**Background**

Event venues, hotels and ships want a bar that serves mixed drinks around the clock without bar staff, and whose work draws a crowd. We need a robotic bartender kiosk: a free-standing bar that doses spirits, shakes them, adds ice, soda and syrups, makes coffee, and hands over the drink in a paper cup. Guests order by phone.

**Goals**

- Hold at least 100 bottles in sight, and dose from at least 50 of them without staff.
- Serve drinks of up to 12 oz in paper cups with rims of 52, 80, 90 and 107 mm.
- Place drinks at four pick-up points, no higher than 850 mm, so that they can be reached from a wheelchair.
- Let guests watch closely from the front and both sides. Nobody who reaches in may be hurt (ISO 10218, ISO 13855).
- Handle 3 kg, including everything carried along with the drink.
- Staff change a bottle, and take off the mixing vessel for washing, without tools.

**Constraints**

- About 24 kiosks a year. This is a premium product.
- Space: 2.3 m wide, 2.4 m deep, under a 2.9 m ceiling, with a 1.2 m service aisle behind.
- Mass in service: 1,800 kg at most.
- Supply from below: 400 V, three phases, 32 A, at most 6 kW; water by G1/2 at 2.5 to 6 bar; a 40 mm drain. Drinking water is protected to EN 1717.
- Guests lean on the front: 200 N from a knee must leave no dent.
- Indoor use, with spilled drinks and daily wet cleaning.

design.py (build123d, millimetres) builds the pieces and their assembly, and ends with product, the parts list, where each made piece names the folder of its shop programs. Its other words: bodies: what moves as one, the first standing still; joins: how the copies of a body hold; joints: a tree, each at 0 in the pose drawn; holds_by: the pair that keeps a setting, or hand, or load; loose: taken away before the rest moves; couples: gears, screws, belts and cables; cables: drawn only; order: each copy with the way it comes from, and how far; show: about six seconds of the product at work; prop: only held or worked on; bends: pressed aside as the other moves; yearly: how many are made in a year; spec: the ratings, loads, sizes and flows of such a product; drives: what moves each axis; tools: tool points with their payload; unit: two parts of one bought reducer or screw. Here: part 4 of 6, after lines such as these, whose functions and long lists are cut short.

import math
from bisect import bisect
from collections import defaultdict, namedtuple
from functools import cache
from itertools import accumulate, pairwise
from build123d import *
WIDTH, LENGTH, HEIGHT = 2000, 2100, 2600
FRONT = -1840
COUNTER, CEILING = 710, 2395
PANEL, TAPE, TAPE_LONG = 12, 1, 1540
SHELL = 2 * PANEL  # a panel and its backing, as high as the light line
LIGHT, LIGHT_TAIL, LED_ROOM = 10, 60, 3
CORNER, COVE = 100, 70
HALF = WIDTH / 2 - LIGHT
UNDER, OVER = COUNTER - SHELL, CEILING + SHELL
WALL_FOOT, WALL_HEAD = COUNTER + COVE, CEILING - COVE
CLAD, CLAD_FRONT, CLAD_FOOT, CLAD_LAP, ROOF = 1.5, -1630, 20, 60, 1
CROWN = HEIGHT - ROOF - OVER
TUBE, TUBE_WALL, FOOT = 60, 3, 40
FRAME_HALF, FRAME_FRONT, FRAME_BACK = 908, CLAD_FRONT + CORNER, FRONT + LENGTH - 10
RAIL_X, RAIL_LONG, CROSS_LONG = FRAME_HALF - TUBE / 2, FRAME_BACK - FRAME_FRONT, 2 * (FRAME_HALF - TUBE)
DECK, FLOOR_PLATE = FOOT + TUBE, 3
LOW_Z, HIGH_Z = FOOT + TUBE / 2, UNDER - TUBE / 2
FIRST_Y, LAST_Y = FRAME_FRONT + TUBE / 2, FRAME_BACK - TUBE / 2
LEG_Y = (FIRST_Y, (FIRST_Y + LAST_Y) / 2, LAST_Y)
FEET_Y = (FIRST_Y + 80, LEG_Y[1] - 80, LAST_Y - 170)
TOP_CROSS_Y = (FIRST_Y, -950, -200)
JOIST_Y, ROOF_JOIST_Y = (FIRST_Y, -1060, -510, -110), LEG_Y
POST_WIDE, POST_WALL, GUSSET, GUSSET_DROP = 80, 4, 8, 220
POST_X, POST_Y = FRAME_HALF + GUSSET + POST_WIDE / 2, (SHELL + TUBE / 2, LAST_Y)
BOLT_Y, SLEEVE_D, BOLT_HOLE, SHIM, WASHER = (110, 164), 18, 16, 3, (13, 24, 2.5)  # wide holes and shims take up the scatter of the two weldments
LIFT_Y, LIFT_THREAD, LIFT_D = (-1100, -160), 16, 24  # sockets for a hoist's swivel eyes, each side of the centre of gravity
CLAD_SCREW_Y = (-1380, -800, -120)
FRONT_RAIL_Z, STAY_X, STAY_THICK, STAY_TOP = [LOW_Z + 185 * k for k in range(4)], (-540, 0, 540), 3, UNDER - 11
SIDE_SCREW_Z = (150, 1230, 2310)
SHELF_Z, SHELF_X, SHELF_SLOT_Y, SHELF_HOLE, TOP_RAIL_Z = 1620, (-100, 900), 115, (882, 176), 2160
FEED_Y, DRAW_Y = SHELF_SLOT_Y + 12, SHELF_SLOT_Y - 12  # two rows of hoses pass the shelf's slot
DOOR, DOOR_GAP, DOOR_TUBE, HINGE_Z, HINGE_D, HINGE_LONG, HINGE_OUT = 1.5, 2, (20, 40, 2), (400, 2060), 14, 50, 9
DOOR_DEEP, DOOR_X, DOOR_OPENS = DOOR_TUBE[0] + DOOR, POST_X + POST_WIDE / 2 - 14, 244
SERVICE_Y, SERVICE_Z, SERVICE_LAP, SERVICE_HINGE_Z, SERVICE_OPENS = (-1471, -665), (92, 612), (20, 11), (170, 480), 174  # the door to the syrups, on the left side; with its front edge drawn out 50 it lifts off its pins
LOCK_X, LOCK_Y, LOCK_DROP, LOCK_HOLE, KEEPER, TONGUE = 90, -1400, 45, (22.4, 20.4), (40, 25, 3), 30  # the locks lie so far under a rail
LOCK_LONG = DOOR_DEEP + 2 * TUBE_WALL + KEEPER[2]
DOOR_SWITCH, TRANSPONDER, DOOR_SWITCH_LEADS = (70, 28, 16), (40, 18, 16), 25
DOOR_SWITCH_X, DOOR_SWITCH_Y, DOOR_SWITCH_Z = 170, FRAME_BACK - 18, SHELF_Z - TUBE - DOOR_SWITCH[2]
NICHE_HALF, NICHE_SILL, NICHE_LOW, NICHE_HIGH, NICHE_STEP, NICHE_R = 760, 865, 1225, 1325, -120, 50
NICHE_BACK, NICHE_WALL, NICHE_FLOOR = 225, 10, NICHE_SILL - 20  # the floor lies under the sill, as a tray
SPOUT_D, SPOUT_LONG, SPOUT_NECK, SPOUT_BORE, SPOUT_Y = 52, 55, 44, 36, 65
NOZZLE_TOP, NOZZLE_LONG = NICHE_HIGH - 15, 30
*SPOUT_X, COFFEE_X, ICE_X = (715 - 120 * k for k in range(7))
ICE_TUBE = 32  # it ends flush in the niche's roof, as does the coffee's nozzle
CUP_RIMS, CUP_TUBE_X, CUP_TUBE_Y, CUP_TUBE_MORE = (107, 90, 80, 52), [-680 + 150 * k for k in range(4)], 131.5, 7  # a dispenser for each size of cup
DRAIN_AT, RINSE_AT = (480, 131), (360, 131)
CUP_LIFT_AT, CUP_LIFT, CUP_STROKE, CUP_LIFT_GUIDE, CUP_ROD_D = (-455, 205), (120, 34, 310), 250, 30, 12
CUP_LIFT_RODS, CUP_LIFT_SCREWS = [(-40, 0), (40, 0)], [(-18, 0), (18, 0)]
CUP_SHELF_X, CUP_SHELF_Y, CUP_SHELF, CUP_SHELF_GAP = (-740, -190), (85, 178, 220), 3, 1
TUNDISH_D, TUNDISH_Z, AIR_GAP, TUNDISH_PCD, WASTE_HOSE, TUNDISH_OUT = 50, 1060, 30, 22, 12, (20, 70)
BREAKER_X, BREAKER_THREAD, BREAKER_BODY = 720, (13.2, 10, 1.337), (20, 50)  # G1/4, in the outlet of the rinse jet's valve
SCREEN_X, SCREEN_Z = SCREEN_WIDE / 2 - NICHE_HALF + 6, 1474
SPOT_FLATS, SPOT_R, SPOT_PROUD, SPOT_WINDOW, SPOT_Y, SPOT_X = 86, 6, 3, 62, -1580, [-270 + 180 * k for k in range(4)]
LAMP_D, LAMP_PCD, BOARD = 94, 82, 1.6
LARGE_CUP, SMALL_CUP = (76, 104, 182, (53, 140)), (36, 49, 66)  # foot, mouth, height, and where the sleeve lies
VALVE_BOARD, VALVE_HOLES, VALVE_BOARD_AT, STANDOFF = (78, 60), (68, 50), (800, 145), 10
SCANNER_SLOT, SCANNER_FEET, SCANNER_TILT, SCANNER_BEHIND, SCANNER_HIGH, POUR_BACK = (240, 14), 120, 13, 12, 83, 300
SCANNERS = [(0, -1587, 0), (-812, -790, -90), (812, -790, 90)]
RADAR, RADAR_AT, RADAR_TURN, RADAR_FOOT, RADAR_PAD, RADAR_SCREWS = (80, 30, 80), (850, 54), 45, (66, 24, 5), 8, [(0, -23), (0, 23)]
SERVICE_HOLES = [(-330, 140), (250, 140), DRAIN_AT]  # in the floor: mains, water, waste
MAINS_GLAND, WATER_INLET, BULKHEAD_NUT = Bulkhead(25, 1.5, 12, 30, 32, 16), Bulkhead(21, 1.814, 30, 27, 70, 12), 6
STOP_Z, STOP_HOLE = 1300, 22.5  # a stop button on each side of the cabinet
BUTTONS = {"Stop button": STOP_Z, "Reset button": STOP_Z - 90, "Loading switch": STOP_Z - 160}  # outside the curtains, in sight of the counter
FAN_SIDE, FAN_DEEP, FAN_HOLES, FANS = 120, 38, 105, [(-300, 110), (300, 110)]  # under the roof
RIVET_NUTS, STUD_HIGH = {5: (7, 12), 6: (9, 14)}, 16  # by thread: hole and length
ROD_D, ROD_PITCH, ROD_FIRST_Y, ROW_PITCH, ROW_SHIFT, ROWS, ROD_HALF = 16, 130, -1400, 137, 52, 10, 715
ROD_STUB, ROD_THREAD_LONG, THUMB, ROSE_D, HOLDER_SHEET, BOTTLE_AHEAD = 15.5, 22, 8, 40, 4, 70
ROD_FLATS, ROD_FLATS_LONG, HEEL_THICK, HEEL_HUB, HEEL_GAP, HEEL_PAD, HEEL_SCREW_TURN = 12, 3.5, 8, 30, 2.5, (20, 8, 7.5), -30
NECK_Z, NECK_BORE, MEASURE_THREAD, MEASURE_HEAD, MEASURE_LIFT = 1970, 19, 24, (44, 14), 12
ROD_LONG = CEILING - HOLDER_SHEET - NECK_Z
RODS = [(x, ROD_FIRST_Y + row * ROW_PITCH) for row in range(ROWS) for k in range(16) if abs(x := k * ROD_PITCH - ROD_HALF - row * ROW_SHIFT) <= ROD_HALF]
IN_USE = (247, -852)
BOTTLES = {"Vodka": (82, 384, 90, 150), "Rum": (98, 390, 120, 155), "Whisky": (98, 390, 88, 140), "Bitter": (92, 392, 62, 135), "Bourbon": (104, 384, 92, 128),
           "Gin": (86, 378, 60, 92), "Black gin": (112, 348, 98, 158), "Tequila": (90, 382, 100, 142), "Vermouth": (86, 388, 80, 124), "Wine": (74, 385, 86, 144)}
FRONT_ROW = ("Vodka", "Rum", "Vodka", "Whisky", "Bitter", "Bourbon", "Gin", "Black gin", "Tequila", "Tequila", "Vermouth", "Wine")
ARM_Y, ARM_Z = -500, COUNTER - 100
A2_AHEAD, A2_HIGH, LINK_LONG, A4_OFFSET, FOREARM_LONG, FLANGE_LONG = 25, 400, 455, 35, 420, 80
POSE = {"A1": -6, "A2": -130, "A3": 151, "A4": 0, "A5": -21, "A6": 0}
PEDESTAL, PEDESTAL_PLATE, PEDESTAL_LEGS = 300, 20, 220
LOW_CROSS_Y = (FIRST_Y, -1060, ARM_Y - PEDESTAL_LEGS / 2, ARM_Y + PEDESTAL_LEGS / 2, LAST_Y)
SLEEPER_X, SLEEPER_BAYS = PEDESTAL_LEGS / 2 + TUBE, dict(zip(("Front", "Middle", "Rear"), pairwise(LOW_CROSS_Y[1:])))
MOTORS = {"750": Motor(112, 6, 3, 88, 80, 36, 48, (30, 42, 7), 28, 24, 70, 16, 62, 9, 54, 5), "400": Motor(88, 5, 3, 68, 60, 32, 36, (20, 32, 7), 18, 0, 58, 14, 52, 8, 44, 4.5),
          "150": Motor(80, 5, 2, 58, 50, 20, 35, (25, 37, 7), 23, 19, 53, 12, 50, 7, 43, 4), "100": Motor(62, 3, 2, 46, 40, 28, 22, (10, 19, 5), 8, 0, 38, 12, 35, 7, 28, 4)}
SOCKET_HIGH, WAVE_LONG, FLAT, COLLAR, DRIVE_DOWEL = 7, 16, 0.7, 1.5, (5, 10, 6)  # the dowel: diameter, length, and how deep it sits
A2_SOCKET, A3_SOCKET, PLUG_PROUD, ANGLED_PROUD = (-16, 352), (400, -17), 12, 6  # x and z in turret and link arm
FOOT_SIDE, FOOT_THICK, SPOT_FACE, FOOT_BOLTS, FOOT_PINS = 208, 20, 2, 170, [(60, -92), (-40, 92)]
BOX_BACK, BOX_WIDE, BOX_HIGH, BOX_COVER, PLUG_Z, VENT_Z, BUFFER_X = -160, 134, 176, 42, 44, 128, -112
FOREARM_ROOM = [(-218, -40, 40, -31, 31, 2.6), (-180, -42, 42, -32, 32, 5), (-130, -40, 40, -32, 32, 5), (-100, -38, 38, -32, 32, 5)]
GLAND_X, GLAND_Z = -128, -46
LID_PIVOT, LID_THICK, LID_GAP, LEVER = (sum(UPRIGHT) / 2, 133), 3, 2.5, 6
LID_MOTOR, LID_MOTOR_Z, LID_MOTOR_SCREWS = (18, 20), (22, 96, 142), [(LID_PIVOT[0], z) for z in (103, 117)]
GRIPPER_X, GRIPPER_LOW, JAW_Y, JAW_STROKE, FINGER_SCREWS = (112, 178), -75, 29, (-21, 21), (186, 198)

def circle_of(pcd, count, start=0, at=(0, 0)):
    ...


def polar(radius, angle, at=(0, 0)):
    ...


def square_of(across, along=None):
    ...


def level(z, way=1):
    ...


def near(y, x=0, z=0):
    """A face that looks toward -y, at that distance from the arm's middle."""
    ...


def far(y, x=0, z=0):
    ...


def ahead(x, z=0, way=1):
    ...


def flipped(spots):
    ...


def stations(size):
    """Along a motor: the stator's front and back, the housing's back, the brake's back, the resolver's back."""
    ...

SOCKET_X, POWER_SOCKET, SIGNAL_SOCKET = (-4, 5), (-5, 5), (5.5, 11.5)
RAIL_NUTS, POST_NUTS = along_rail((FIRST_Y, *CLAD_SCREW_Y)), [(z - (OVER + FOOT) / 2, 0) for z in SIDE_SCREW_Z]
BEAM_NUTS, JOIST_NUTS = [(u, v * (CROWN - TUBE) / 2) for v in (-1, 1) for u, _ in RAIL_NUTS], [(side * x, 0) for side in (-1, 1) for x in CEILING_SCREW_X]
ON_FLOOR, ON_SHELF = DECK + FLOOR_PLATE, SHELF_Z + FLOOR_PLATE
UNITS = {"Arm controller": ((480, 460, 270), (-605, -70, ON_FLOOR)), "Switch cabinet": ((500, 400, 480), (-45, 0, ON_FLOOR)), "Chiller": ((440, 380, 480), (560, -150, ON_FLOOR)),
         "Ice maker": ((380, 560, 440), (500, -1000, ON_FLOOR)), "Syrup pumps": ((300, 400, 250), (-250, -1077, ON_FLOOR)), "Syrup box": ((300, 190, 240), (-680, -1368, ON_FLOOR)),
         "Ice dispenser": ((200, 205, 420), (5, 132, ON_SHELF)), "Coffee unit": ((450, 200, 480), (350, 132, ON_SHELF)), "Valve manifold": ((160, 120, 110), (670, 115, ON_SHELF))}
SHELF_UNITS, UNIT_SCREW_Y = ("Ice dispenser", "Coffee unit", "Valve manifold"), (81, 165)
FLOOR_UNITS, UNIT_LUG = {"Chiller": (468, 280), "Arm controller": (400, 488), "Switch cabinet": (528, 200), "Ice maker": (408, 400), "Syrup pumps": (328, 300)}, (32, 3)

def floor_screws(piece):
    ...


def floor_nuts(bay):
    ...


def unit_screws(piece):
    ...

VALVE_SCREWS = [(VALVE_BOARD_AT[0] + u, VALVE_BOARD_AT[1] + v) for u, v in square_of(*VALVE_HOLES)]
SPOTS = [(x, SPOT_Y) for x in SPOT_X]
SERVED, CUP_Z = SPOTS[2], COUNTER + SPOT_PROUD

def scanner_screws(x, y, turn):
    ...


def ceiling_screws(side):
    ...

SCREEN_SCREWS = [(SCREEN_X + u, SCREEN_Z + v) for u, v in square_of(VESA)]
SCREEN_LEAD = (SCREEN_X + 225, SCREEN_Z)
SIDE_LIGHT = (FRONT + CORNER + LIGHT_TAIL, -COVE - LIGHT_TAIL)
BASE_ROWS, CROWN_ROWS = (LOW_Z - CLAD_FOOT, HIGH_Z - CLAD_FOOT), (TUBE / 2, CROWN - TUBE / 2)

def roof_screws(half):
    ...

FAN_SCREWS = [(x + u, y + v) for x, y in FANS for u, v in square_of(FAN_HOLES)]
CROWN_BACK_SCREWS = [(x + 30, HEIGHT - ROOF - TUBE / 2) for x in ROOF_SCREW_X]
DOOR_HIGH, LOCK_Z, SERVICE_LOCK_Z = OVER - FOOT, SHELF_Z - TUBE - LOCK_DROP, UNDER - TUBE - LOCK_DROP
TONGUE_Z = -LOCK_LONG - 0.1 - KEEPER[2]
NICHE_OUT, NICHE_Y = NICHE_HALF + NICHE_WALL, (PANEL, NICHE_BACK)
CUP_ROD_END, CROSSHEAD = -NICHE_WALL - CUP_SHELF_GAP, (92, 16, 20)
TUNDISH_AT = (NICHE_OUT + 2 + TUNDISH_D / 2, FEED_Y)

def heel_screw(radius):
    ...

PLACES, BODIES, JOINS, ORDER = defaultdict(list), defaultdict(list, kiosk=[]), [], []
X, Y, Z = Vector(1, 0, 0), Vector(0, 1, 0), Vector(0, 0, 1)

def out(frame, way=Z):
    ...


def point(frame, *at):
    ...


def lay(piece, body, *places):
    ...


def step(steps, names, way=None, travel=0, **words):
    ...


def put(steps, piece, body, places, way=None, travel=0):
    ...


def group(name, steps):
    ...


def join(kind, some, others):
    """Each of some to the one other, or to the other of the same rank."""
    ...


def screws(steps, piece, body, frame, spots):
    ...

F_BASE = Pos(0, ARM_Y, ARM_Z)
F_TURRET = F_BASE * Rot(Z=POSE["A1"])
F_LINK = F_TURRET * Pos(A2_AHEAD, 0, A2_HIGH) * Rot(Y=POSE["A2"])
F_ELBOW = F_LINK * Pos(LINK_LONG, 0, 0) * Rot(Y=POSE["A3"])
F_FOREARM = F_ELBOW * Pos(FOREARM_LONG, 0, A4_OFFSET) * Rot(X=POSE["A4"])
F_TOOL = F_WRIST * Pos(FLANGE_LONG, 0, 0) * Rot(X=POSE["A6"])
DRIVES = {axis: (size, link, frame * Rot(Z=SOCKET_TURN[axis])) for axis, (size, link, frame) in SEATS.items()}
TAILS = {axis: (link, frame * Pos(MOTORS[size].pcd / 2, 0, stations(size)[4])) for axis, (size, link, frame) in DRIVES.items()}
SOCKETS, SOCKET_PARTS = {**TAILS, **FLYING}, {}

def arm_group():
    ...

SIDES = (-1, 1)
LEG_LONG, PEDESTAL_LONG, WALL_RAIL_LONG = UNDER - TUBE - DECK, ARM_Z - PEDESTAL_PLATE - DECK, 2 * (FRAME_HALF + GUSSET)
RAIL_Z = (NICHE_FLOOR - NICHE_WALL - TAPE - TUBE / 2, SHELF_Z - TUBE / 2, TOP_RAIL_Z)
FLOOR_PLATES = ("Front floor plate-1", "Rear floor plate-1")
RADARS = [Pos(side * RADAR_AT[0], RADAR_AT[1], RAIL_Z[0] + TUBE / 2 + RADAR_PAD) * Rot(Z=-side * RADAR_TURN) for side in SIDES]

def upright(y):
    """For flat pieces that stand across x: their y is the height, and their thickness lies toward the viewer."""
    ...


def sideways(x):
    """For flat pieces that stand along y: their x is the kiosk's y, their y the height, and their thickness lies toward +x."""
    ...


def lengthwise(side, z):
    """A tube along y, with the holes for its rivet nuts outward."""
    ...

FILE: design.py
def rivet_nuts(steps, d, host, plane, spots):
    """Listed with their frame, but set after it is coated"""
    place = PLACES[host.rpartition("-")[0]][int(host.rpartition("-")[2]) - 1] * plane.location
    join("crimp", put(steps, f"Rivet nut M{d}", "kiosk", [place * Pos(*spot) for spot in spots], out(place), 18), [host])


def earth_studs(steps, host, body, places):
    join("weld", put(steps, "Earth stud", body, places, out(places[0]), 10), host)


# Each door: its hinges, its lock, which way it swings about z, and how far.
Door = namedtuple("Door", "hinges lock swings opens")
DOOR_FACE, SERVICE_FACE = FRAME_BACK + DOOR_DEEP, -FRAME_HALF - DOOR_DEEP
DOORS = {**{name: Door([Pos(side * (DOOR_X + HINGE_OUT), DOOR_FACE, z) for z in HINGE_Z], Plane((side * LOCK_X, DOOR_FACE, LOCK_Z), -X, Y).location, -side, DOOR_OPENS) for side, name in zip(SIDES, ("left", "right"))},
         "service": Door([Pos(SERVICE_FACE, SERVICE_Y[1] + HINGE_OUT, z) * Rot(Z=90) for z in SERVICE_HINGE_Z], Plane((SERVICE_FACE, LOCK_Y, SERVICE_LOCK_Z), -Y, -X).location, -1, SERVICE_OPENS)}


def side_rail(side, z):
    """With threaded sleeves, so that the upper frame's bolts don't crush it, and, if it lies low, with nuts for the feet."""
    steps = []
    rail = put(steps, "Side rail", "kiosk", lengthwise(side, z))
    nuts = put(steps, "Threaded sleeve", "kiosk", [Pos(side * FRAME_HALF, y, z) * Rot(Y=-90 * side) for y in BOLT_Y], -side * X, 70)
    if z == LOW_Z:
        nuts = nuts + put(steps, "Weld nut M12", "kiosk", [Pos(side * RAIL_X, y, FOOT) * Rot(X=180) for y in FEET_Y], -Z, 20)
    join("weld", nuts, rail)
    return rail[0], group(rail[0].lower(), steps)[0]


def base_frame():
    """Welded with MAG in a jig, then powder coated."""
    steps = []
    (low, low_groups), (high, high_groups) = (zip(*(side_rail(side, z) for side in SIDES)) for z in (LOW_Z, HIGH_Z))
    step(steps, list(low_groups))
    cross = put(steps, "Cross rail", "kiosk", [Pos(0, y, LOW_Z) for y in LOW_CROSS_Y], Z, 70)
    for rail in low:
        join("weld", cross, [rail])
    for (bay, ends), rails in zip(SLEEPER_BAYS.items(), pairwise(cross[1:])):
        sleepers = put(steps, f"{bay} sleeper", "kiosk", [Pos(side * SLEEPER_X, sum(ends) / 2, LOW_Z) * Rot(Z=90) for side in SIDES], Z, 70)
        for rail in rails:
            join("weld", sleepers, [rail])  # all round, and ground flush under the floor plates
    legs = put(steps, "Pedestal leg", "kiosk", [Pos(x, ARM_Y + y, DECK + PEDESTAL_LONG / 2) * Rot(Y=90) for x, y in square_of(PEDESTAL_LEGS)], Z, 50)
    join("weld", legs, cross[2:4] * 2)
    join("weld", legs, put(steps, "Pedestal plate", "kiosk", F_BASE * Pos(0, 0, -PEDESTAL_PLATE), Z, 50))
    for bay, (piece, rails) in enumerate((("Front floor plate", cross[:3]), ("Rear floor plate", cross[3:]))):
        join("weld", rails, put(steps, piece, "kiosk", Pos(0, 0, DECK), Z, 650))
    legs = put(steps, "Leg", "kiosk", [Pos(side * RAIL_X, y, DECK + LEG_LONG / 2) * Rot(Y=90) for side in SIDES for y in LEG_Y], Z, 550)
    step(steps, list(high_groups), Z, 50)
    cross = put(steps, "Cross rail", "kiosk", [Pos(0, y, HIGH_Z) for y in TOP_CROSS_Y], Z, 70)
    for k in (0, 1):
        join("weld", legs[3 * k:3 * k + 3], [low[k]])
        join("weld", legs[3 * k:3 * k + 3] + cross, [high[k]])
    earth_studs(steps, ["Rear floor plate-1"], "kiosk", [Pos(FLOOR_STUD)])
    join("weld", put(steps, "Cylinder stand", "kiosk", Pos(GAS_AT), Z, 20) + put(steps, "Filter stand", "kiosk", Pos(FILTER_AT), Z, 20), ["Rear floor plate-1"])
    stays = put(steps, "Stay", "kiosk", [sideways(x - STAY_THICK / 2) for x in STAY_X], -Y, 20)
    rails = put(steps, "Front rail", "kiosk", [Pos(0, CLAD_FRONT + CLAD + TAPE + DOOR_TUBE[0] / 2, z) for z in FRONT_RAIL_Z], -Y, 20)
    for rail in ("Cross rail-1", cross[0], *rails):
        join("weld", stays, [rail])
    join("weld", put(steps, "Hinge pin", "kiosk", DOORS["service"].hinges, -X, 20), legs[1:2])
    join("weld", put(steps, "Lock keeper", "kiosk", DOORS["service"].lock * Pos(0, 0, -LOCK_LONG), -Z, 10), [high[0]])
    for rail in low + high:
        rivet_nuts(steps, 5, rail, near(TUBE / 2), RAIL_NUTS)
    for bay, plate in enumerate(FLOOR_PLATES):
        rivet_nuts(steps, 6, plate, level(FLOOR_PLATE), floor_nuts(bay))
    return group("base frame", steps), [*cross, *high]


def upper_frame():
    """Posts, canopy and rails, welded with MAG in a jig, then powder coated."""
    steps = []
    beams = put(steps, "Canopy beam", "kiosk", [lengthwise(side, OVER + CROWN / 2) for side in SIDES])
    joists = put(steps, "Ceiling joist", "kiosk", [Pos(0, y, OVER + TUBE / 2) for y in JOIST_Y], -Z, 70) + put(steps, "Roof joist", "kiosk", [Pos(0, y, OVER + CROWN - TUBE / 2) for y in ROOF_JOIST_Y], Z, 70)
    posts = []
    for beam, side in zip(beams, SIDES):
        join("weld", joists, [beam])
        place = sideways(side * (FRAME_HALF + GUSSET / 2) - GUSSET / 2)
        head = put(steps, "Head gusset", "kiosk", place, side * X, 20)
        posts.append(put(steps, "Post", "kiosk", [Pos(side * POST_X, y, (OVER + FOOT) / 2) * Rot(Z=90 + 90 * side) * Rot(Y=-90) for y in POST_Y], side * X, 20))
        join("weld", [beam, *posts[-1]], head)
        join("weld", posts[-1], put(steps, "Foot gusset", "kiosk", Pos(side * SHIM / 2 + SHIM / 2, 0, 0) * place, -side * X, 20))
        join("weld", put(steps, "Lifting socket", "kiosk", [Pos(side * RAIL_X, y, OVER + CROWN - TUBE) for y in LIFT_Y], Z, 70), [beam])
    rails = [put(steps, "Wall rail", "kiosk", [Pos(0, y, z) for z in RAIL_Z], way * Y, 80) for y, way in ((PANEL + TAPE + TUBE / 2, -1), (LAST_Y, 1))]
    for pair, door in zip(posts, (DOORS["left"], DOORS["right"])):
        join("weld", rails[0], pair[:1])
        join("weld", rails[1], pair[1:])
        join("weld", put(steps, "Hinge pin", "kiosk", door.hinges, Y, 20), pair[1:])
        join("weld", put(steps, "Lock keeper", "kiosk", door.lock * Pos(0, 0, -LOCK_LONG), -Z, 10), rails[1][1:2])
    join("weld", [rails[0][1], rails[1][1]], put(steps, "Shelf", "kiosk", Pos(0, 0, SHELF_Z), Y, 250))
    join("weld", put(steps, "Radar pad", "kiosk", [place * Pos(0, 0, -RADAR_PAD) for place in RADARS], Z, 20), rails[0][:1])
    earth_studs(steps, rails[1][:1], "kiosk", [Pos(x, LAST_Y, RAIL_Z[0] - TUBE / 2) * Rot(X=180) for x in RAIL_STUD_X])
    for hosts, d, plane, spots in ((beams, 5, near(TUBE / 2), BEAM_NUTS), (sum(posts, []), 5, level(POST_WIDE / 2), POST_NUTS), (joists[:len(JOIST_Y)], 6, level(-TUBE / 2, -1), JOIST_NUTS),
                                   (joists[-1:], 5, far(TUBE / 2), [(x, 0) for x, _ in CROWN_BACK_SCREWS])):
        for host in hosts:
            rivet_nuts(steps, d, host, plane, spots)
    for joist, y in zip(joists[len(JOIST_Y):], ROOF_JOIST_Y):
        rivet_nuts(steps, 5, joist, level(TUBE / 2), [(u, v - y) for u, v in roof_screws(0) + roof_screws(1) if abs(v - y) < TUBE / 2])
    return group("upper frame", steps), rails


def with_cup_lift(roof):
    steps, place = [], Pos(*CUP_LIFT_AT, NICHE_LOW + NICHE_WALL)
    step(steps, roof)
    step(steps, lay("Cup lift", "kiosk", place) + lay("Cup lift rods", "cup lift", place), Z, 20)
    screws(steps, "Cap screw M5x20", "kiosk", place * level(-NICHE_WALL, -1).location, CUP_LIFT_SCREWS)
    put(steps, "Cup shelf", "cup lift", Pos(0, 0, NICHE_LOW - CUP_SHELF_GAP - CUP_SHELF), -Z, 20)
    screws(steps, "Stainless screw M5x12, thread lock", "cup lift", place * level(CUP_ROD_END - CUP_SHELF, -1).location, CUP_LIFT_RODS)
    return group("cup roof", steps)


def niche_group():
    steps, inner = [], NICHE_STEP - NICHE_WALL
    floor = put(steps, "Niche floor", "kiosk", Pos(0, 0, NICHE_FLOOR - NICHE_WALL))
    low, high = (put(steps, piece, "kiosk", Pos(0, 0, NICHE_SILL) * sideways(x), Z, 20) for piece, x in (("Niche low side", -NICHE_OUT), ("Niche high side", NICHE_HALF)))
    cups = lay("Cup roof", "kiosk", Pos(0, 0, NICHE_LOW))
    step(steps, with_cup_lift(cups), Z, 20)
    riser = put(steps, "Niche step", "kiosk", Pos(0, 0, NICHE_LOW + NICHE_WALL) * sideways(inner), Z, 20)
    roof = put(steps, "Spout roof", "kiosk", Pos(0, 0, NICHE_HIGH), Z, 20)
    join("glue", low + high + low + riser + riser + high, floor + floor + cups + cups + roof + roof)
    join("glue", floor + low + high + cups + roof, put(steps, "Niche back", "kiosk", upright(NICHE_BACK + NICHE_WALL), Y, 20))
    join("glue", step(steps, lay("Niche lamp", "kiosk", Pos(NICHE_HALF - 20 - NICHE_LAMP / 2, 125, NICHE_HIGH) * Rot(X=180)), path=[-20 * Z, -150 * Y]), roof)
    spouts = step(steps, lay("Spout", "kiosk", *(Pos(x, SPOUT_Y, NICHE_HIGH) for x in SPOUT_X)), path=[-30 * Z, -100 * Y])
    join("glue", spouts, roof)
    join("glue", put(steps, "Nozzle", "kiosk", [*(Pos(x, SPOUT_Y, NOZZLE_TOP - NOZZLE_LONG) for x in SPOUT_X), Pos(COFFEE_X, SPOUT_Y, NICHE_HIGH)], Z, 70), spouts + roof)
    join("glue", put(steps, "Tundish", "kiosk", Pos(*TUNDISH_AT, TUNDISH_Z), X, 20), high)
    return group("niche", steps), floor


def edge_tape(ceilings, place, way):
    tape = put(ORDER, "Narrow tape", "kiosk", Pos(0, 0, CEILING + PANEL / 2) * place, way, 10)
    join("glue", ceilings, tape)
    return tape


def fit_shell(counters, wall_rails, niche, niche_floor):
    """Ceiling, coves, wall and niche."""
    backings = put(ORDER, "Ceiling backing", "kiosk", Pos(0, 0, OVER) * Rot(Y=180), -X, 1000) + put(ORDER, "Ceiling backing", "kiosk", Pos(0, 0, OVER - PANEL), X, 1000)
    ceilings, walls, tapes = [], [], put(ORDER, "Wide tape", "kiosk", [Pos(0, 0, z) * upright(PANEL + TAPE) for z in RAIL_Z], -Y, 20)
    sills = put(ORDER, "Wide tape", "kiosk", [Pos(0, y, RAIL_Z[0] + TUBE / 2) for y in (PANEL + TAPE + TUBE / 2, LAST_Y - 10)], Z, 20)
    join("glue", tapes + sills, [*wall_rails[0], wall_rails[0][0], wall_rails[1][0]])
    for side, name in zip(SIDES, ("Left", "Right")):
        ceilings += put(ORDER, f"{name} ceiling", "kiosk", Pos(0, 0, CEILING), side * X, 1000)
        screws(ORDER, "Countersunk screw M6x35", "kiosk", level(CEILING, -1).location, flipped(ceiling_screws(side)))
        walls += put(ORDER, f"{name} wall", "kiosk", upright(PANEL), side * X, 1000)
        join("glue", tapes, walls[-1:])
    edge = edge_tape(ceilings, upright(-COVE), Y)
    for place, decks in ((Pos(0, -COVE, WALL_FOOT), counters), (Pos(0, -COVE, WALL_HEAD) * Rot(Y=180), edge)):
        join("glue", decks + walls, put(ORDER, "Cove", "kiosk", place, X, 2000))
    put(ORDER, "Screen", "kiosk", Pos(SCREEN_X, 0, SCREEN_Z) * upright(0), -Y, 40)
    screws(ORDER, "Cap screw M4x20", "kiosk", far(PANEL).location, flipped(SCREEN_SCREWS))
    step(ORDER, niche, Y, 250)
    join("glue", sills + walls, niche_floor)
    join("glue", [walls[1], "Niche low side-1", "Cup roof-1", "Niche step-1"], walls[:1])
    join("glue", ["Niche high side-1", "Spout roof-1"], walls[1:])
    join("glue", put(ORDER, "Drain", "kiosk", Pos(*DRAIN_AT, NICHE_FLOOR - NICHE_WALL), -Z, 30) + put(ORDER, "Rinse jet", "kiosk", Pos(*RINSE_AT, NICHE_FLOOR), Z, 50), niche_floor)
    for x, rim in zip(CUP_TUBE_X, CUP_RIMS):
        join("glue", put(ORDER, f"Cup dispenser {rim}", "kiosk", Pos(x, CUP_TUBE_Y, NICHE_LOW + NICHE_WALL), Z, 1400), ["Cup roof-1"])
    return ceilings, backings, walls


def fit_light_line(counters, ceilings, backings, walls):
    for z, decks, under in ((UNDER + PANEL / 2, counters, ["Left counter backing-1", "Right counter backing-1"]), (OVER - PANEL / 2, ceilings, backings)):
        low = z - PANEL / 2 if z < CEILING else CEILING
        join("glue", under, put(ORDER, "Front LED strip", "kiosk", Pos(0, FRONT + LIGHT + LED_ROOM, z) * Rot(X=90), -Y, 20))
        for side, deck, backing in zip(SIDES, decks, under):
            join("glue", put(ORDER, "Side LED strip", "kiosk", Pos(side * (HALF - LED_ROOM), SIDE_STRIP_Y, z) * ahead(0, way=side).location, side * X, 20), [backing])
            seat = edge_tape([deck], Pos(0, sum(SIDE_LIGHT) / 2, 0) * ahead(side * (HALF - TAPE), way=side).location, side * X) if decks is ceilings else [deck]
            join("glue", put(ORDER, "Side light", "kiosk", Pos(0, 0, low) * sideways(side * (HALF + LIGHT / 2) - LIGHT / 2), side * X, 20), seat)
        seat = edge_tape(decks, upright(FRONT + LIGHT + TAPE), -Y) if decks is ceilings else decks
        join("glue", seat, put(ORDER, "Front light", "kiosk", Pos(0, FRONT, low + SHELL) * Rot(X=-90), -Y, 170))
    for side, wall in zip(SIDES, walls):
        steps = []
        light = put(steps, "Wall light", "kiosk", sideways(side * (HALF + LIGHT / 2) - LIGHT / 2))
        join("glue", put(steps, "Wall LED strip", "kiosk", Pos(side * HALF, 1.5 * PANEL, (COUNTER + CEILING) / 2) * Rot(X=90) * ahead(0, way=-side).location, -side * X, 20), light)
        step(ORDER, group(f"wall light {side + 2}", steps), side * X, 20)
        join("glue", light, [wall])


NICHE_LAMP, FRONT_STRIP, SIDE_STRIP, WALL_STRIP = 840, WIDTH - 2 * CORNER, -COVE - FRONT - CORNER, WALL_HEAD - WALL_FOOT
SIDE_STRIP_Y = -COVE - SIDE_STRIP / 2


STOP_X, STOP_Y, STOP_LONG = POST_X + POST_WIDE / 2 + CLAD, sum(POST_Y) / 2, 40


def with_buttons(panel, side):
    steps = []
    step(steps, panel)
    for piece, z in BUTTONS.items():
        put(steps, piece, "kiosk", Pos(side * STOP_X, STOP_Y, z) * Rot(Y=90 * side), side * X, 60)
        put(steps, "Stop button nut", "kiosk", Pos(side * (STOP_X - CLAD), STOP_Y, z) * Rot(Y=-90 * side), -side * X, 60)
    return group(f"cabinet side {side + 2}", steps)


def hang_door(name, steps, leaf, eye):
    """Welds the hinges' eyes on, drops the door onto its pins, and fits its lock."""
    door, body = DOORS[name], f"{name} door"
    outward = out(door.lock)
    join("weld", put(steps, f"{eye} hinge eye", body, door.hinges, outward, 20), leaf)
    step(ORDER, group(body, steps), path=[35 * Z, 100 * outward])
    step(ORDER, lay("Lock", body, door.lock) + lay("Lock plug", f"{name} lock", door.lock), outward, 45)
    for piece, link, seat in (("Lock nut", body, level(-DOOR, -1)), ("Lock tongue", f"{name} lock", level(TONGUE_Z)), ("Lock screw", f"{name} lock", level(TONGUE_Z, -1))):
        step(ORDER, lay(piece, link, door.lock * seat.location), path=[(-130 - seat.origin.Z) * outward, WIDTH * X])


def fit_doors():
    deep, wide, _ = DOOR_TUBE
    for side, name in zip(SIDES, ("left", "right")):
        steps, body, y = [], f"{name} door", FRAME_BACK + deep / 2
        leaf = put(steps, "Door", body, Pos(0, DOOR_FACE - DOOR / 2, 0) * Rot(Z=90 - 90 * side) * upright(DOOR / 2))
        stiles = put(steps, "Door stile", body, [Pos(side * x, y, FOOT + DOOR_HIGH / 2) * Rot(Y=90) for x in (DOOR_GAP + wide / 2, DOOR_X - wide / 2)], -Y, 30)
        rails = put(steps, "Door rail", body, [Pos(side * (DOOR_GAP + DOOR_X) / 2, y, FOOT + wide / 2 + k * (DOOR_HIGH - wide) / 2) for k in range(3)], -Y, 30)
        join("weld", stiles + rails, leaf)  # in stitches
        for stile in stiles:
            join("weld", rails, [stile])
        earth_studs(steps, leaf, body, [Pos(side * DOOR_STUD[0], 0, DOOR_STUD[1]) * upright(DOOR_FACE - DOOR)])
        hang_door(name, steps, leaf, name.title())
        transponder = lay("Door transponder", body, Pos(side * DOOR_SWITCH_X, DOOR_FACE - DOOR - TRANSPONDER[1] / 2, DOOR_SWITCH_Z))
        join("glue", step(ORDER, transponder, path=[-37 * Z, -120 * Y, WIDTH * X]), leaf)
    steps = []
    hang_door("service", steps, put(steps, "Service door", "service door", sideways(SERVICE_FACE)), "Right")


def with_fans(roof, screw):
    steps = []
    step(steps, roof)
    put(steps, "Fan", "kiosk", [Pos(*at, HEIGHT - ROOF) for at in FANS], -Z, 20)
    screws(steps, screw, "kiosk", level(HEIGHT).location, FAN_SCREWS)
    return group("rear roof", steps)


BANDS = (("Base", BASE_ROWS, CLAD_FOOT, 1), ("Crown", CROWN_ROWS, OVER + CROWN, -1))


def fit_side_panels(side, screw):
    for _, rows, edge, way in BANDS:
        piece = "Crown side" if way < 0 else "Base left side" if side < 0 else "Base right side"
        panel = lay(piece, "kiosk", Pos(side * (FRAME_HALF + CLAD / 2), 0, edge) * Rot(Y=90 - 90 * way) * sideways(-CLAD / 2))
        step(ORDER, panel, side * X, 150)
        screws(ORDER, screw, "kiosk", ahead(side * (FRAME_HALF + CLAD), way=side).location, [(y, side * (edge + way * v)) for y in (FIRST_Y, *CLAD_SCREW_Y) for v in rows])


def fit_cladding():
    button = "Button screw M5x12"
    tapes = put(ORDER, "Wide tape", "kiosk", [Pos(0, 0, z) * upright(CLAD_FRONT + CLAD + TAPE) for z in FRONT_RAIL_Z], -Y, 20)
    for name, _, edge, way in BANDS:
        put(ORDER, f"{name} front", "kiosk", Pos(0, CLAD_FRONT, edge) * Rot(Y=90 + 90 * way) * Rot(X=-90), -Y, 400)
    join("glue", tapes, [f"Front rail-{k + 1}" for k in range(len(tapes))])
    join("glue", tapes, ["Base front-1"])
    fit_side_panels(-1, button)
    fit_doors()  # while the right side is still open
    fit_side_panels(1, button)
    for half, piece in enumerate(("Front roof", "Rear roof")):
        roof = lay(piece, "kiosk", Pos(0, 0, HEIGHT - ROOF))
        step(ORDER, with_fans(roof, button) if half else roof, Z, 60)
        screws(ORDER, button, "kiosk", level(HEIGHT).location, roof_screws(half))
        put(ORDER, "Blanking screw", "kiosk", [Pos(side * RAIL_X, LIFT_Y[half], HEIGHT) for side in SIDES], Z, 20)
    for side in SIDES:
        panel = lay("Cabinet side", "kiosk", Plane((side * STOP_X, STOP_Y, 0), (0, 0, 1), (-side, 0, 0)).location)
        step(ORDER, with_buttons(panel, side), side * X, 100)
        screws(ORDER, button, "kiosk", ahead(side * STOP_X, way=side).location, [(y, side * z) for y in POST_Y for z in SIDE_SCREW_Z])
    put(ORDER, "Crown back", "kiosk", upright(FRAME_BACK + CLAD), Y, 20)  # it keeps the shut doors on their pins
    screws(ORDER, button, "kiosk", far(FRAME_BACK + CLAD).location, flipped(CROWN_BACK_SCREWS))


SYRUP_Y, FILTER_AT, GAS_AT = [UNITS["Syrup box"][1][1] + 194 * k for k in range(4)], (355, 130, ON_FLOOR), (700, 125, ON_FLOOR)
FLOOR_STUD, RAIL_STUD_X, DOOR_STUD = (-340, 60, ON_FLOOR), (-600, -100, 600), (830, 730)


def fit_stations():
    for row in sorted({y for _, y in RODS}, reverse=True):
        spots, brackets = [rod for rod in RODS if rod[1] == row], []
        kinds = [FRONT_ROW[(k if row == ROD_FIRST_Y else 5 * k + 3) % len(FRONT_ROW)] for k in map(RODS.index, spots)]
        heels = [Pos(*at, NECK_Z + BOTTLES[kind][1] + HEEL_GAP) for at, kind in zip(spots, kinds)]
        put(ORDER, "Rose", "kiosk", [Pos(*at, CEILING - HOLDER_SHEET) for at in spots], -Z, 10)
        put(ORDER, "Holder rod", "kiosk", [Pos(*at, NECK_Z) for at in spots], -Z, 20)
        put(ORDER, "Heel arm", "kiosk", heels, -Z, ROD_LONG)
        put(ORDER, "Knurled screw", "kiosk", [heel * heel_screw(ROD_D / 2 + 16).location for heel in heels], heel_screw(0).z_dir, 20)
        put(ORDER, "Heel pad", "kiosk", [heel * Pos(0, -BOTTLE_AHEAD) for heel in heels], -Z, 12)
        for (x, y), kind in zip(spots, kinds):
            steps, neck = [], Pos(x, y - BOTTLE_AHEAD, NECK_Z)
            put(steps, "Neck bracket", "kiosk", Pos(x, y, NECK_Z - HOLDER_SHEET))
            measure = step(steps, lay("Measure in use", "kiosk", neck) + lay("Measure lever", "measure lever", neck) if (x, y) == IN_USE else lay("Measure", "kiosk", neck), -Z, 40)
            join("rests", put(steps, f"{kind} bottle", "kiosk", neck, Z, 30), measure[:1])  # pushed onto the cork plug, which grips and seals it
            brackets += group(f"station {RODS.index((x, y)) + 1}", steps)
        step(ORDER, brackets, path=[-15 * Z, (FRONT - 50 - row) * Y])
        put(ORDER, "Thumb screw", "kiosk", [Pos(*at, NECK_Z - HOLDER_SHEET) * Rot(X=180) for at in spots], -Z, 20)

def kiosk():
    base, counter_rails = base_frame()
    upper, wall_rails = upper_frame()
    arm, (niche, niche_floor) = arm_group(), niche_group()
    step(ORDER, base)
    put(ORDER, "Levelling foot", "kiosk", [Pos(side * RAIL_X, y, 0) for side in SIDES for y in FEET_Y], -Z, 80)
    for piece, way in zip(FLOOR_UNITS, (X, Y, Y, X, -X)):
        put(ORDER, piece, "kiosk", Pos(*UNITS[piece][1]), way, 900)
        screws(ORDER, "Cap screw M6x16", "kiosk", level(ON_FLOOR + UNIT_LUG[1]).location, floor_screws(piece))
    for piece, places, bay, way in (("Water filter", [FILTER_AT], 1, Z), ("Gas cylinder", [GAS_AT], 1, Z), ("Syrup box", [(UNITS["Syrup box"][1][0], y, ON_FLOOR) for y in SYRUP_Y], 0, -X)):
        join("rests", put(ORDER, piece, "kiosk", [Pos(*at) for at in places], way, 900), [FLOOR_PLATES[bay]])  # the first two in their stands
    join("press", put(ORDER, "Dowel 8x18", "kiosk", [F_BASE * Pos(x, y, -10) for x, y in FOOT_PINS], Z, 100), ["Pedestal plate-1"])
    for piece, at in zip(("Mains gland", "Water inlet"), SERVICE_HOLES):
        put(ORDER, piece, "kiosk", Pos(*at, ON_FLOOR), Z, 40)
        put(ORDER, f"{piece} nut", "kiosk", Pos(*at, DECK - BULKHEAD_NUT), -Z, 35)
    join("snap", put(ORDER, "Waste grommet", "kiosk", Pos(*DRAIN_AT, ON_FLOOR), Z, 10), ["Rear floor plate-1"])
    step(ORDER, arm, Z, 120)
    for x, y in square_of(FOOT_BOLTS):
        step(ORDER, lay("Cap screw M10x35", "kiosk", F_BASE * Pos(x, y, FOOT_THICK - SPOT_FACE)), path=[120 * Z, 4 * y * Y])
    counters = []
    for k, (side, name) in enumerate(zip(SIDES, ("Left", "Right"))):
        backing = put(ORDER, f"{name} counter backing", "kiosk", Pos(0, 0, UNDER), side * X, 1000)
        join("glue", counter_rails[:3] + [counter_rails[3 + k]], backing)  # elastic adhesive
        counters += put(ORDER, f"{name} counter", "kiosk", Pos(0, 0, COUNTER - PANEL), side * X, 1000)
        join("glue", counters[-1:], backing)
    join("glue", counters[:1], counters[1:])
    hatches = [step(ORDER, lay("Hatch", "kiosk", Pos(0, ARM_Y, COUNTER - PANEL / 2) * Rot(X=90 - 90 * side) * Pos(0, 0, -PANEL / 2)), path=[15 * Z, 150 * side * Y])[0] for side in SIDES]
    for piece, others in (("Counter joint", ["Base-1"]), ("Hatch joint", counters)):
        join("glue", hatches + others, step(ORDER, lay(piece, "kiosk", Pos(0, ARM_Y, COUNTER)), in_place="poured"))
    join("glue", put(ORDER, "Spot lens", "kiosk", [Pos(*at, COUNTER - PANEL) for at in SPOTS], Z, 30), [f"{name} counter backing-1" for name in ("Left", "Left", "Right", "Right")])
    put(ORDER, "Lamp board", "kiosk", [Pos(*at, UNDER - BOARD) for at in SPOTS], -Z, 30)
    screws(ORDER, "Tapping screw 2.9x9.5", "kiosk", level(UNDER - BOARD, -1).location, flipped([spot for at in SPOTS for spot in circle_of(LAMP_PCD, 3, 90, at)]))
    step(ORDER, upper, Y, 1800)
    for side in SIDES:
        face, spots = ahead(side * (FRAME_HALF + GUSSET), way=side), [(y, side * z) for y in BOLT_Y for z in (LOW_Z, HIGH_Z)]
        put(ORDER, "Shim", "kiosk", [Pos(0, 0, z) * sideways(side * (FRAME_HALF + SHIM / 2) - SHIM / 2) for z in (LOW_Z, HIGH_Z)], Y, 180)
        put(ORDER, "Washer M12", "kiosk", [face.location * Pos(*spot) for spot in spots], side * X, 10)
        screws(ORDER, "Cap screw M12x40", "kiosk", face.offset(WASHER[2]).location, spots)
    ceilings, backings, walls = fit_shell(counters, wall_rails, niche, niche_floor)
    for piece in SHELF_UNITS:
        put(ORDER, piece, "kiosk", Pos(*UNITS[piece][1]), Y, 250)
        step(ORDER, lay("Button screw M5x12", "kiosk", *(Pos(*spot, SHELF_Z) * Rot(X=180) for spot in unit_screws(piece))), path=[-100 * Z, 250 * Y])
    put(ORDER, "Vacuum breaker", "kiosk", Pos(BREAKER_X, DRAW_Y, ON_SHELF), -Z, 20)
    join("snap", put(ORDER, "Shelf grommet", "kiosk", Pos(*SHELF_HOLE, ON_SHELF), Z, 10), ["Shelf-1"])
    put(ORDER, "Standoff", "kiosk", [Pos(*spot, ON_SHELF) for spot in VALVE_SCREWS], Z, 20)
    put(ORDER, "Valve board", "kiosk", Pos(*VALVE_BOARD_AT, ON_SHELF + STANDOFF), Y, 120)
    screws(ORDER, "Cap screw M3x6", "kiosk", level(ON_SHELF + STANDOFF + BOARD).location, VALVE_SCREWS)
    for rail, z in zip(wall_rails[1][::2], RAIL_Z[::2]):
        join("glue", put(ORDER, "Door catch", "kiosk", [Pos(side * 35, FRAME_BACK - 16, z - TUBE / 2 - 16) for side in SIDES], Y, 40), [rail])
    join("glue", put(ORDER, "Door switch", "kiosk", [Pos(side * DOOR_SWITCH_X, DOOR_SWITCH_Y, DOOR_SWITCH_Z) for side in SIDES], Y, 40), wall_rails[1][1:2])
    put(ORDER, "Safety scanner", "kiosk", [Pos(x, y, OVER) * Rot(Z=turn) for x, y, turn in SCANNERS], Z, 190)
    screws(ORDER, "Wood screw 4x16", "kiosk", level(OVER + 5).location, [spot for scanner in SCANNERS for spot in scanner_screws(*scanner)])
    put(ORDER, "Safety radar", "kiosk", RADARS, Z, 30)
    for place in RADARS:
        step(ORDER, lay("Cap screw M5x12", "kiosk", *(place * Pos(*spot, RADAR_FOOT[2]) for spot in RADAR_SCREWS)), path=[100 * Z, 300 * Y])
    fit_cladding()
    fit_light_line(counters, ceilings, backings, walls)
    fit_stations()
    for piece, k in (("Large cup", 0), ("Small cup", 3)):
        join("rests", put(ORDER, piece, "kiosk", Pos(*SPOTS[k], CUP_Z), Z, 30), [f"Spot lens-{k + 1}"])
    join("rests", put(ORDER, "Cup lid", "kiosk", Pos(*SPOTS[3], CUP_Z + SMALL_CUP[2]), Z, 10), ["Small cup-1"])
    put(ORDER, "Large cup", "cup", Pos(*SERVED, CUP_Z), Z, 30)


kiosk()


# ---------------------------------------------------------------- cables and hoses
def run(d, corners, finish="black rubber", bend=0):
    """A cable through corners (body, point), each rounded."""
    ways = [(b - a).normalized() for (_, a), (_, b) in zip(corners, corners[1:])]
    legs = [(b - a).length for (_, a), (_, b) in zip(corners, corners[1:])]
    cuts = [0, *((bend or 4 * d) * math.tan(math.radians(a.get_angle(b)) / 2) for a, b in zip(ways, ways[1:])), 0]
    room = [min(1, 0.94 * leg / (a + b + 1e-9)) for leg, a, b in zip(legs, cuts, cuts[1:])]
    through = [[*corners[0], ways[0]]]
    for k, (link, at) in enumerate(corners[1:-1]):
        cut = cuts[k + 1] * min(room[k:k + 2])
        through += [[link, at - ways[k] * cut, ways[k]], [link, at + ways[k + 1] * cut, ways[k + 1]]] if cut > 1 else [[link, at, ways[k]]]
    return {"d": d, "finish": finish, "through": through + [[*corners[-1], ways[-1]]]}


def fixed(d, *points, finish="black rubber"):
    return run(d, [("kiosk", Vector(p)) for p in points], finish)


def hose(d, *points):
    return fixed(d, *points, finish="white plastic")


FRAMES = {"kiosk": F_BASE, "turret": F_TURRET, "link arm": F_LINK, "elbow": F_ELBOW, "forearm": F_FOREARM, "tool": F_TOOL}
# A motor's cable is a loose bundle of twelve ETFE cores in a greased sleeve, so that it can twist: four for phases and earth (1 mm2 for A1 and A2, 0.75 for A3, 0.25 for the others),
# and four screened pairs of 0.08 mm2 for brake and resolver. It is drawn as one round up to its last bend, where it parts for two plugs
# The bundles fill 40% of the guide tube of A1 and 29% of that of A4. They are tied only outside the tubes, and so twist over 400 mm in A1 and 230 mm in A4.
# The harness from the foot to the elbow: link, corner, and how the lanes spread there (two ways in a round bundle, one in a flat one).
NONE = (0, 0, 0)
TRUNK = [("kiosk", (BOX_BACK - BOX_COVER + 6, 0, PLUG_Z), (0, 1, 0), (0, 0, 1), NONE), ("kiosk", (0, 0, PLUG_Z), (0, 1, 0), (-1, 0, 1), NONE),
         ("turret", (0, 0, 286), (0, 1, -1), (-1, 0, 0), NONE), ("turret", (0, 87, 286), (0, 0.7, -0.7), (-1.2, 0, 0), NONE),
         ("turret", (A2_AHEAD, 92, A2_HIGH), (0, 0.3, 0.3), NONE, (-0.8, 0, 0)), ("link arm", (0, 37, 0), NONE, NONE, (0, 0, 1)),
         ("link arm", (219, 30, 0), (-0.2, 0.7, 0), (0, 0, 1.2), NONE), ("link arm", (288, 79, 0), (-0.2, 0.6, 0), (0, 0, 1.2), NONE),
         ("link arm", (LINK_LONG, 81, 0), NONE, NONE, (0, 0, 1)), ("elbow", (0, 34.5, 0), NONE, NONE, (0, 0, -1)), ("elbow", (46, 33, 4), NONE, NONE, (0, 0, -1))]
LANES = {"A2": (7, (-5.3, 0, 0), 4), "A3": (6, (1.5, -5.4, -10), 8), "A4": (4.5, (5.9, -1.2, -4.6), 11), "A5": (4.5, (4.6, 4, 4.5), 11), "A6": (4.5, (0, 6.3, 9.2), 11), "tool": (4, (1, 0.6, 0), 11)}


def on(link, *points):
    return [(link, point(FRAMES[link], *p)) for p in points]


def plug(axis, lead_in):
    """Into the end of a straight plug, in line with it over the lead-in."""
    link, frame = SOCKETS[axis]
    return [(link, point(frame, 0, 0, -SOCKET_HIGH - PLUG_PROUD - before)) for before in (lead_in, 0)]


def arm_cable(name, *tail):
    d, lane, count = LANES[name]
    trunk = [(link, point(FRAMES[link], Vector(at) + sum((Vector(way) * s for way, s in zip(ways, lane)), Vector()))) for link, at, *ways in TRUNK[:count]]
    return run(d, trunk + sum(tail, []), *(("black rubber", 13) if name == "tool" else ("orange rubber", 21)))


def through_a4(angle, *forearm):
    y, z = polar(3.8, angle)
    return on("elbow", (54, y, A4_OFFSET + z)) + on("forearm", (FOREARM_ROOM[0][0] + 14, y, z), *forearm)


def motor_leads(axis):
    """From the resolver's back to the windings, and to the brake's coil; the resolver's own pins stand beside them."""
    size, link, frame = DRIVES[axis]
    m, (_, stator, _, brake, tail) = MOTORS[size], stations(size)
    return [run(d, [(link, point(frame, m.pcd / 2 + aside, 0, z)) for z in (tail, end)]) for d, aside, end in ((m.lead - 1.6, -0.6, stator), (1.2, m.lead / 2 - 0.7, brake + 4))]


def angled_plug(axis):
    link, frame = SOCKETS[axis]
    return [(link, point(frame, SOCKET_X[1], 0, -SOCKET_HIGH - ANGLED_PROUD / 2))]


def signal_lead(axis, bundle):
    """The screened pairs lie in their bundle from the arm connector on, and leave it at its last bend for the signal plug."""
    link, end, way = bundle["through"][-1]
    sleeved = [spot for spot in bundle["through"] if (spot[1] - end).length > 25]
    return {"d": 2.5, "finish": "black rubber", "through": [*sleeved, [link, end + out(SOCKETS[axis][1], Y) * sum(SIGNAL_SOCKET) / 2, way]]}


def flying_leads(axis, *corners):
    """From the backs of the two sockets, through the trunnion, to the motor. They twist there with the harness."""
    ends = lambda at, way, beside: [(at[0], point(at[1], 0, beside, way * z)) for z in (0, 7)]
    return [run(d, ends(SOCKETS[axis], 1, beside) + on(SOCKETS[axis][0], *corners) + ends(TAILS[axis], -1, beside)[::-1], "orange rubber", 13) for d, beside in ((4, 0), (2.5, sum(SIGNAL_SOCKET) / 2))]


BUNDLES = [run(7, on("kiosk", (BOX_BACK - BOX_COVER + 6, 0, PLUG_Z + 13), (BOX_BACK + 10, 0, PLUG_Z + 13), (-100, MOTORS["750"].pcd / 2, PLUG_Z + 13), (-50, MOTORS["750"].pcd / 2, PLUG_Z - 2)) + plug("A1", 24), "orange rubber", 21),
           arm_cable("A2", plug("A2", 12)), arm_cable("A3", plug("A3", 30)), arm_cable("A4", plug("A4", 22)),
           arm_cable("A5", through_a4(90, (-176, 8, 31), (-138, 20, 31)), angled_plug("A5")), arm_cable("A6", through_a4(210, (-187, -25, 0)), angled_plug("A6"))]
FLYING_LEADS = flying_leads("A2", (9, 96, 388), (9, 58, 388)) + flying_leads("A3", (LINK_LONG + 3, 90, -12), (LINK_LONG + 3, 54, -12))
# From the gland to the gripper, the tool's cable is a coiled lead that stretches round the wrist; it is drawn as its axis
ARM_CABLES = [*BUNDLES, *map(signal_lead, POSE, BUNDLES), *FLYING_LEADS,
              arm_cable("tool", through_a4(330, (-176, 0, -29), (GLAND_X, 0, -27), (GLAND_X, 0, -82)), on("tool", (-70, 0, -74), (30, 0, -60), (GRIPPER_X[0], 0, -60))),
              run(3, on("tool", (GRIPPER_X[0], -14, -52), (LID_PIVOT[0], -14, -52), (LID_PIVOT[0], -14, LID_MOTOR_Z[0]))), *(lead for axis in DRIVES for lead in motor_leads(axis))]

CABINET_TOP, ACROSS, CROWN_Z = ON_FLOOR + UNITS["Switch cabinet"][0][2], 740, OVER + 103
UNDER_STUD, POWER_Y = RAIL_Z[0] - TUBE / 2 - STUD_HIGH, SHELF_HOLE[1]
CUP_TUBE_SIDES = [[x + side * (rim + CUP_TUBE_MORE) / 2 for side in SIDES] for x, rim in zip(CUP_TUBE_X, CUP_RIMS)]
ICE_Y, WASTE_Z, RINSE_RISER, PUMP_RISER = (148, 50), 1426, (790, 85), (880, 106)
TUNDISH_INLETS = [(*spot, TUNDISH_Z + AIR_GAP) for spot in circle_of(TUNDISH_PCD, 3, 180, TUNDISH_AT)]


def earth(*points):
    return fixed(4, *points, finish="green plastic")


def door_strap(side, name):
    x, z = side * DOOR_STUD[0], DOOR_STUD[1]
    loop = [(side * RAIL_STUD_X[-1], LAST_Y, UNDER_STUD), (side * RAIL_STUD_X[-1], LAST_Y, 500), (x, LAST_Y - 10, 500)]
    return run(4, [*(("kiosk", Vector(p)) for p in loop), *((f"{name} door", Vector(x, y, z)) for y in (LAST_Y - 10, DOOR_FACE - DOOR - STUD_HIGH))], "green plastic")


def door_switch_lead(x, z):
    """From that height up into a door switch."""
    return [(x, DOOR_SWITCH_Y, z), (x, DOOR_SWITCH_Y, DOOR_SWITCH_Z)]


def from_cabinet(d, x, y, riser, *points, across=ACROSS):
    """Out of the switch cabinet's top, across under the niche, and up beside it."""
    return fixed(d, (x, y, CABINET_TOP), (x, y, across), (riser, y, across), *((riser if p[0] is None else p[0], y if p[1] is None else p[1], p[2]) for p in points))


def jumper(start, start_way, end, end_way):
    return {"d": 2, "finish": "white plastic", "through": [["kiosk", start, start_way], ["kiosk", end, end_way]]}


def light_jumpers(side, z, bend_z, way):
    x, y = side * (HALF - LED_ROOM / 2), FRONT + LIGHT + LED_ROOM / 2
    return [jumper((x, 1.5 * PANEL, bend_z), (0, 0, way), (x, -COVE, z), (0, -1, 0)), jumper((x, FRONT + CORNER, z), (0, -1, 0), (side * FRONT_STRIP / 2, y, z), (-side, 0, 0))]


KIOSK_CABLES = [
    fixed(16, (*SERVICE_HOLES[0], 10), (*SERVICE_HOLES[0], 690), (-180, SERVICE_HOLES[0][1], 690), (-180, SERVICE_HOLES[0][1], CABINET_TOP)),
    *(fixed(d, (-295, y, 480), (-520, y, 480), (-520, y, ON_FLOOR + 270)) for d, y in ((11, -60), (7, -100))),
    fixed(22, (-600, -300, 250), (-600, ARM_Y, 250), (-600, ARM_Y, ARM_Z + PLUG_Z), (BOX_BACK - BOX_COVER - 55, ARM_Y, ARM_Z + PLUG_Z)),
    fixed(9, (205, -100, 400), (340, -100, 400)),
    *(fixed(4, (-200 + 8 * k, -200, 560), (-200 + 8 * k, -1464 + 8 * k, 560), (x, -1464 + 8 * k, 560), (x, SPOT_Y, 560), (x, SPOT_Y, UNDER - BOARD)) for k, x in enumerate(SPOT_X)),
    fixed(9, (150, -200, 450), (150, -300, 450), (230, -300, 450), (230, -760, 450), (310, -760, 450)),
    *(from_cabinet(5, side * 120, 94, side * 900, (None, None, STOP_Z), (side * 900, STOP_Y, STOP_Z), (side * (STOP_X - STOP_LONG), STOP_Y, STOP_Z), across=725) for side in SIDES),
    *(fixed(4, (side * (STOP_X - 30), STOP_Y, a - 11), (side * (STOP_X - 30), STOP_Y, b + 11)) for side in SIDES for a, b in pairwise(BUTTONS.values())),
    *(from_cabinet(4, x, 86, side * 868, (None, None, 985), (side * RADAR_AT[0], RADAR_AT[1], 985), tuple(point(place, 0, 0, RADAR_FOOT[2] + RADAR[2])), across=712) for side, x, place in zip(SIDES, (-270, 140), RADARS)),
    from_cabinet(5, -250, 100, -835, (None, None, CROWN_Z), (SCANNERS[1][0], 0, CROWN_Z), (*SCANNERS[1][:2], CROWN_Z), (*SCANNERS[1][:2], OVER + SCANNER_HIGH)),
    from_cabinet(5, -250, 112, -820, (None, None, CROWN_Z), (0, None, CROWN_Z), (*SCANNERS[0][:2], CROWN_Z), (*SCANNERS[0][:2], OVER + SCANNER_HIGH)),
    from_cabinet(5, -250, 124, -805, (None, None, CROWN_Z), (SCANNERS[2][0], None, CROWN_Z), (*SCANNERS[2][:2], CROWN_Z), (*SCANNERS[2][:2], OVER + SCANNER_HIGH)),
    from_cabinet(7, -250, 88, -860, (None, None, 1400), (None, 45, SCREEN_Z), (SCREEN_LEAD[0], 45, SCREEN_Z), (SCREEN_LEAD[0], 0, SCREEN_Z)),
    *(from_cabinet(4, side * 100, 80, side * 885, (None, None, 1000), (None, 1.5 * PANEL, 1000), (side * (HALF - LED_ROOM + 0.5), 1.5 * PANEL, 1000)) for side in SIDES),
    *(cable for side in SIDES for ends in ((UNDER + PANEL / 2, WALL_FOOT, -1), (OVER - PANEL / 2, WALL_HEAD, 1)) for cable in light_jumpers(side, *ends)),
    from_cabinet(4, 150, 156, 790, (None, None, 1380), (NICHE_HALF - 12, 125, 1380), (NICHE_HALF - 12, 125, NICHE_HIGH - 2)),
    from_cabinet(5, 150, 164, 805, (None, None, 1480), (DOOR_SWITCH_X + DOOR_SWITCH_LEADS, None, 1480), *door_switch_lead(DOOR_SWITCH_X + DOOR_SWITCH_LEADS, 1500)),
    fixed(5, *door_switch_lead(DOOR_SWITCH_X - DOOR_SWITCH_LEADS, 1460)[::-1], *door_switch_lead(DOOR_SWITCH_LEADS - DOOR_SWITCH_X, 1460)),
    *(from_cabinet(8, 150 + 15 * k, POWER_Y, 815 + 14 * k, (None, None, 1515 + 20 * k), (x, None, 1515 + 20 * k), (x, DRAW_Y, 1560), (x, DRAW_Y, ON_SHELF), across=752 - 12 * k) for k, x in enumerate((370, 70))),
    from_cabinet(8, 180, POWER_Y, SHELF_HOLE[0], (None, None, 1710), (VALVE_BOARD_AT[0], VALVE_BOARD_AT[1] + 22, 1710), (VALVE_BOARD_AT[0], VALVE_BOARD_AT[1] + 22, ON_SHELF + STANDOFF + BOARD), across=728),
    from_cabinet(5, -230, 160, -790, (None, None, 1270), (-770, CUP_TUBE_Y, 1270), (CUP_TUBE_SIDES[0][0], CUP_TUBE_Y, 1270)),
    *(fixed(5, (a, CUP_TUBE_Y, 1270), (b, CUP_TUBE_Y, 1270)) for (_, a), (b, _) in zip(CUP_TUBE_SIDES, CUP_TUBE_SIDES[1:])),
    from_cabinet(5, -230, 184, -790, (None, None, 1300), (-700, CUP_LIFT_AT[1], 1300), (CUP_LIFT_AT[0] - CUP_LIFT[0] / 2, CUP_LIFT_AT[1], 1300)),
    from_cabinet(4, -230, 172, -805, (None, None, HEIGHT - 20), (-700, FANS[0][1], HEIGHT - 20), (FANS[0][0] - FAN_SIDE / 2, FANS[0][1], HEIGHT - 20)),
    fixed(4, *((x - side * FAN_SIDE / 2, y, HEIGHT - 20) for (x, y), side in zip(FANS, SIDES))),
    earth((-295, FLOOR_STUD[1], 200), (*FLOOR_STUD[:2], 200), (*FLOOR_STUD[:2], ON_FLOOR + STUD_HIGH)),
    earth((RAIL_STUD_X[1], 170, CABINET_TOP), (RAIL_STUD_X[1], 170, 690), (RAIL_STUD_X[1], LAST_Y, 715), (RAIL_STUD_X[1], LAST_Y, UNDER_STUD)),
    door_strap(-1, "left"), door_strap(1, "right"),
    fixed(8, (VALVE_BOARD_AT[0], VALVE_BOARD_AT[1] - 22, ON_SHELF + STANDOFF + BOARD), (VALVE_BOARD_AT[0], VALVE_BOARD_AT[1] - 22, 1690), (750, VALVE_BOARD_AT[1] - 22, 1690)),
    hose(12, (*SERVICE_HOLES[1], 10), (*SERVICE_HOLES[1], ON_FLOOR - WATER_INLET.long)),
    hose(12, (*SERVICE_HOLES[1], ON_FLOOR + WATER_INLET.high), (*SERVICE_HOLES[1], 620), (*FILTER_AT[:2], 620), (*FILTER_AT[:2], ON_FLOOR + 400)),
    hose(10, (FILTER_AT[0], FILTER_AT[1] - 60, 380), (FILTER_AT[0], 40, 380)),
    hose(40, (*DRAIN_AT, NICHE_FLOOR - NICHE_WALL - 60), (*DRAIN_AT, 10)),
    hose(8, (BREAKER_X, DRAW_Y, ON_SHELF - BREAKER_BODY[1]), (BREAKER_X, DRAW_Y, 1530), (*RINSE_RISER, 1530), (*RINSE_RISER, 755), (440, RINSE_RISER[1], 755), (*RINSE_AT, 755), (*RINSE_AT, NICHE_FLOOR - 30)),
    # The thick one is a sheath with water, soda and the four syrups; the other brings water to the coffee unit.
    *(hose(d, (740 - 45 * k, -20, CABINET_TOP), (740 - 45 * k, -20, 660), (740 - 45 * k, FEED_Y, 660 + 15 * k), (860 - 24 * k, FEED_Y, 715 + 15 * k), (860 - 24 * k, FEED_Y, 1500 - 24 * k), (x, FEED_Y, 1500 - 24 * k), (x, FEED_Y, ON_SHELF))
      for k, (d, x) in enumerate(((18, 690), (10, 320)))),
    # Melt water, the coffee unit's waste and the ice maker's pumped waste, each to the tundish, and from there to the trap's spigot.
    *(hose(WASTE_HOSE, (x, FEED_Y, ON_SHELF), (x, FEED_Y, WASTE_Z + 14 + lift), (*inlet[:2], WASTE_Z + lift), inlet) for x, lift, inlet in ((45, 0, TUNDISH_INLETS[0]), (220, 18, TUNDISH_INLETS[2]))),
    hose(WASTE_HOSE, (690, -760, 150), (828, -760, 150), (828, PUMP_RISER[1], 150), (828, PUMP_RISER[1], 700), (*PUMP_RISER, 850), (*PUMP_RISER, 1190), (*TUNDISH_INLETS[1][:2], 1190), TUNDISH_INLETS[1]),
    hose(TUNDISH_OUT[0], (*TUNDISH_AT, TUNDISH_Z - TUNDISH_OUT[1]), (*TUNDISH_AT, 792), (DRAIN_AT[0] + 20, FEED_Y, 787)),
    # Gas for the carbonator and the pumps; syrup from the boxes to the pumps, and in a sheath to the chiller.
    hose(8, (GAS_AT[0], GAS_AT[1] - 21, 542), (GAS_AT[0], 40, 542)),
    hose(8, (GAS_AT[0] + 21, GAS_AT[1], 542), (810, GAS_AT[1], 542), (810, -680, 542), (810, -680, 290), (-250, -680, 290), (-250, -877, 290)),
    *(hose(10, (-530, y, 140), (-485, y, 140), (-445, to, 140), (-400, to, 140)) for y, to in zip(SYRUP_Y, (-1230, -1130, -1030, -930))),
    hose(20, (-170, -877, 200), (-170, -690, 200), (450, -690, 200), (450, -340, 200)),
    # The ice maker's water, and the tube through which its auger pushes the ice up to the dispenser. It passes before the cup dispensers, whose mouths stay free.
    hose(10, (*polar(60, 225, FILTER_AT), 340), (280, 55, 340), (280, -650, 340), (400, -650, 340), (400, -720, 340)),
    hose(ICE_TUBE, (310, -820, 470), (-825, -820, 470), (-825, ICE_Y[0], 470), (-825, ICE_Y[0], 720), (-870, ICE_Y[0], 950), (-870, ICE_Y[0], 1650), (-870, ICE_Y[1], 2000), (-95, ICE_Y[1], 2000)),
    # To the niche: four mixers and soda from the manifold to the spouts, coffee, and ice.
    *(hose(8, (x, DRAW_Y, ON_SHELF), (x, DRAW_Y, 1540), (to, SPOUT_Y, 1420), (to, SPOUT_Y, end))
      for x, to, end in (*((700 - 20 * k, to, NOZZLE_TOP) for k, to in enumerate(SPOUT_X)), (160, COFFEE_X, NICHE_HIGH + NOZZLE_LONG))),
    hose(ICE_TUBE, (ICE_X, SHELF_SLOT_Y, ON_SHELF), (ICE_X, SHELF_SLOT_Y, 1540), (ICE_X, SPOUT_Y, 1420), (ICE_X, SPOUT_Y, NICHE_HIGH))]
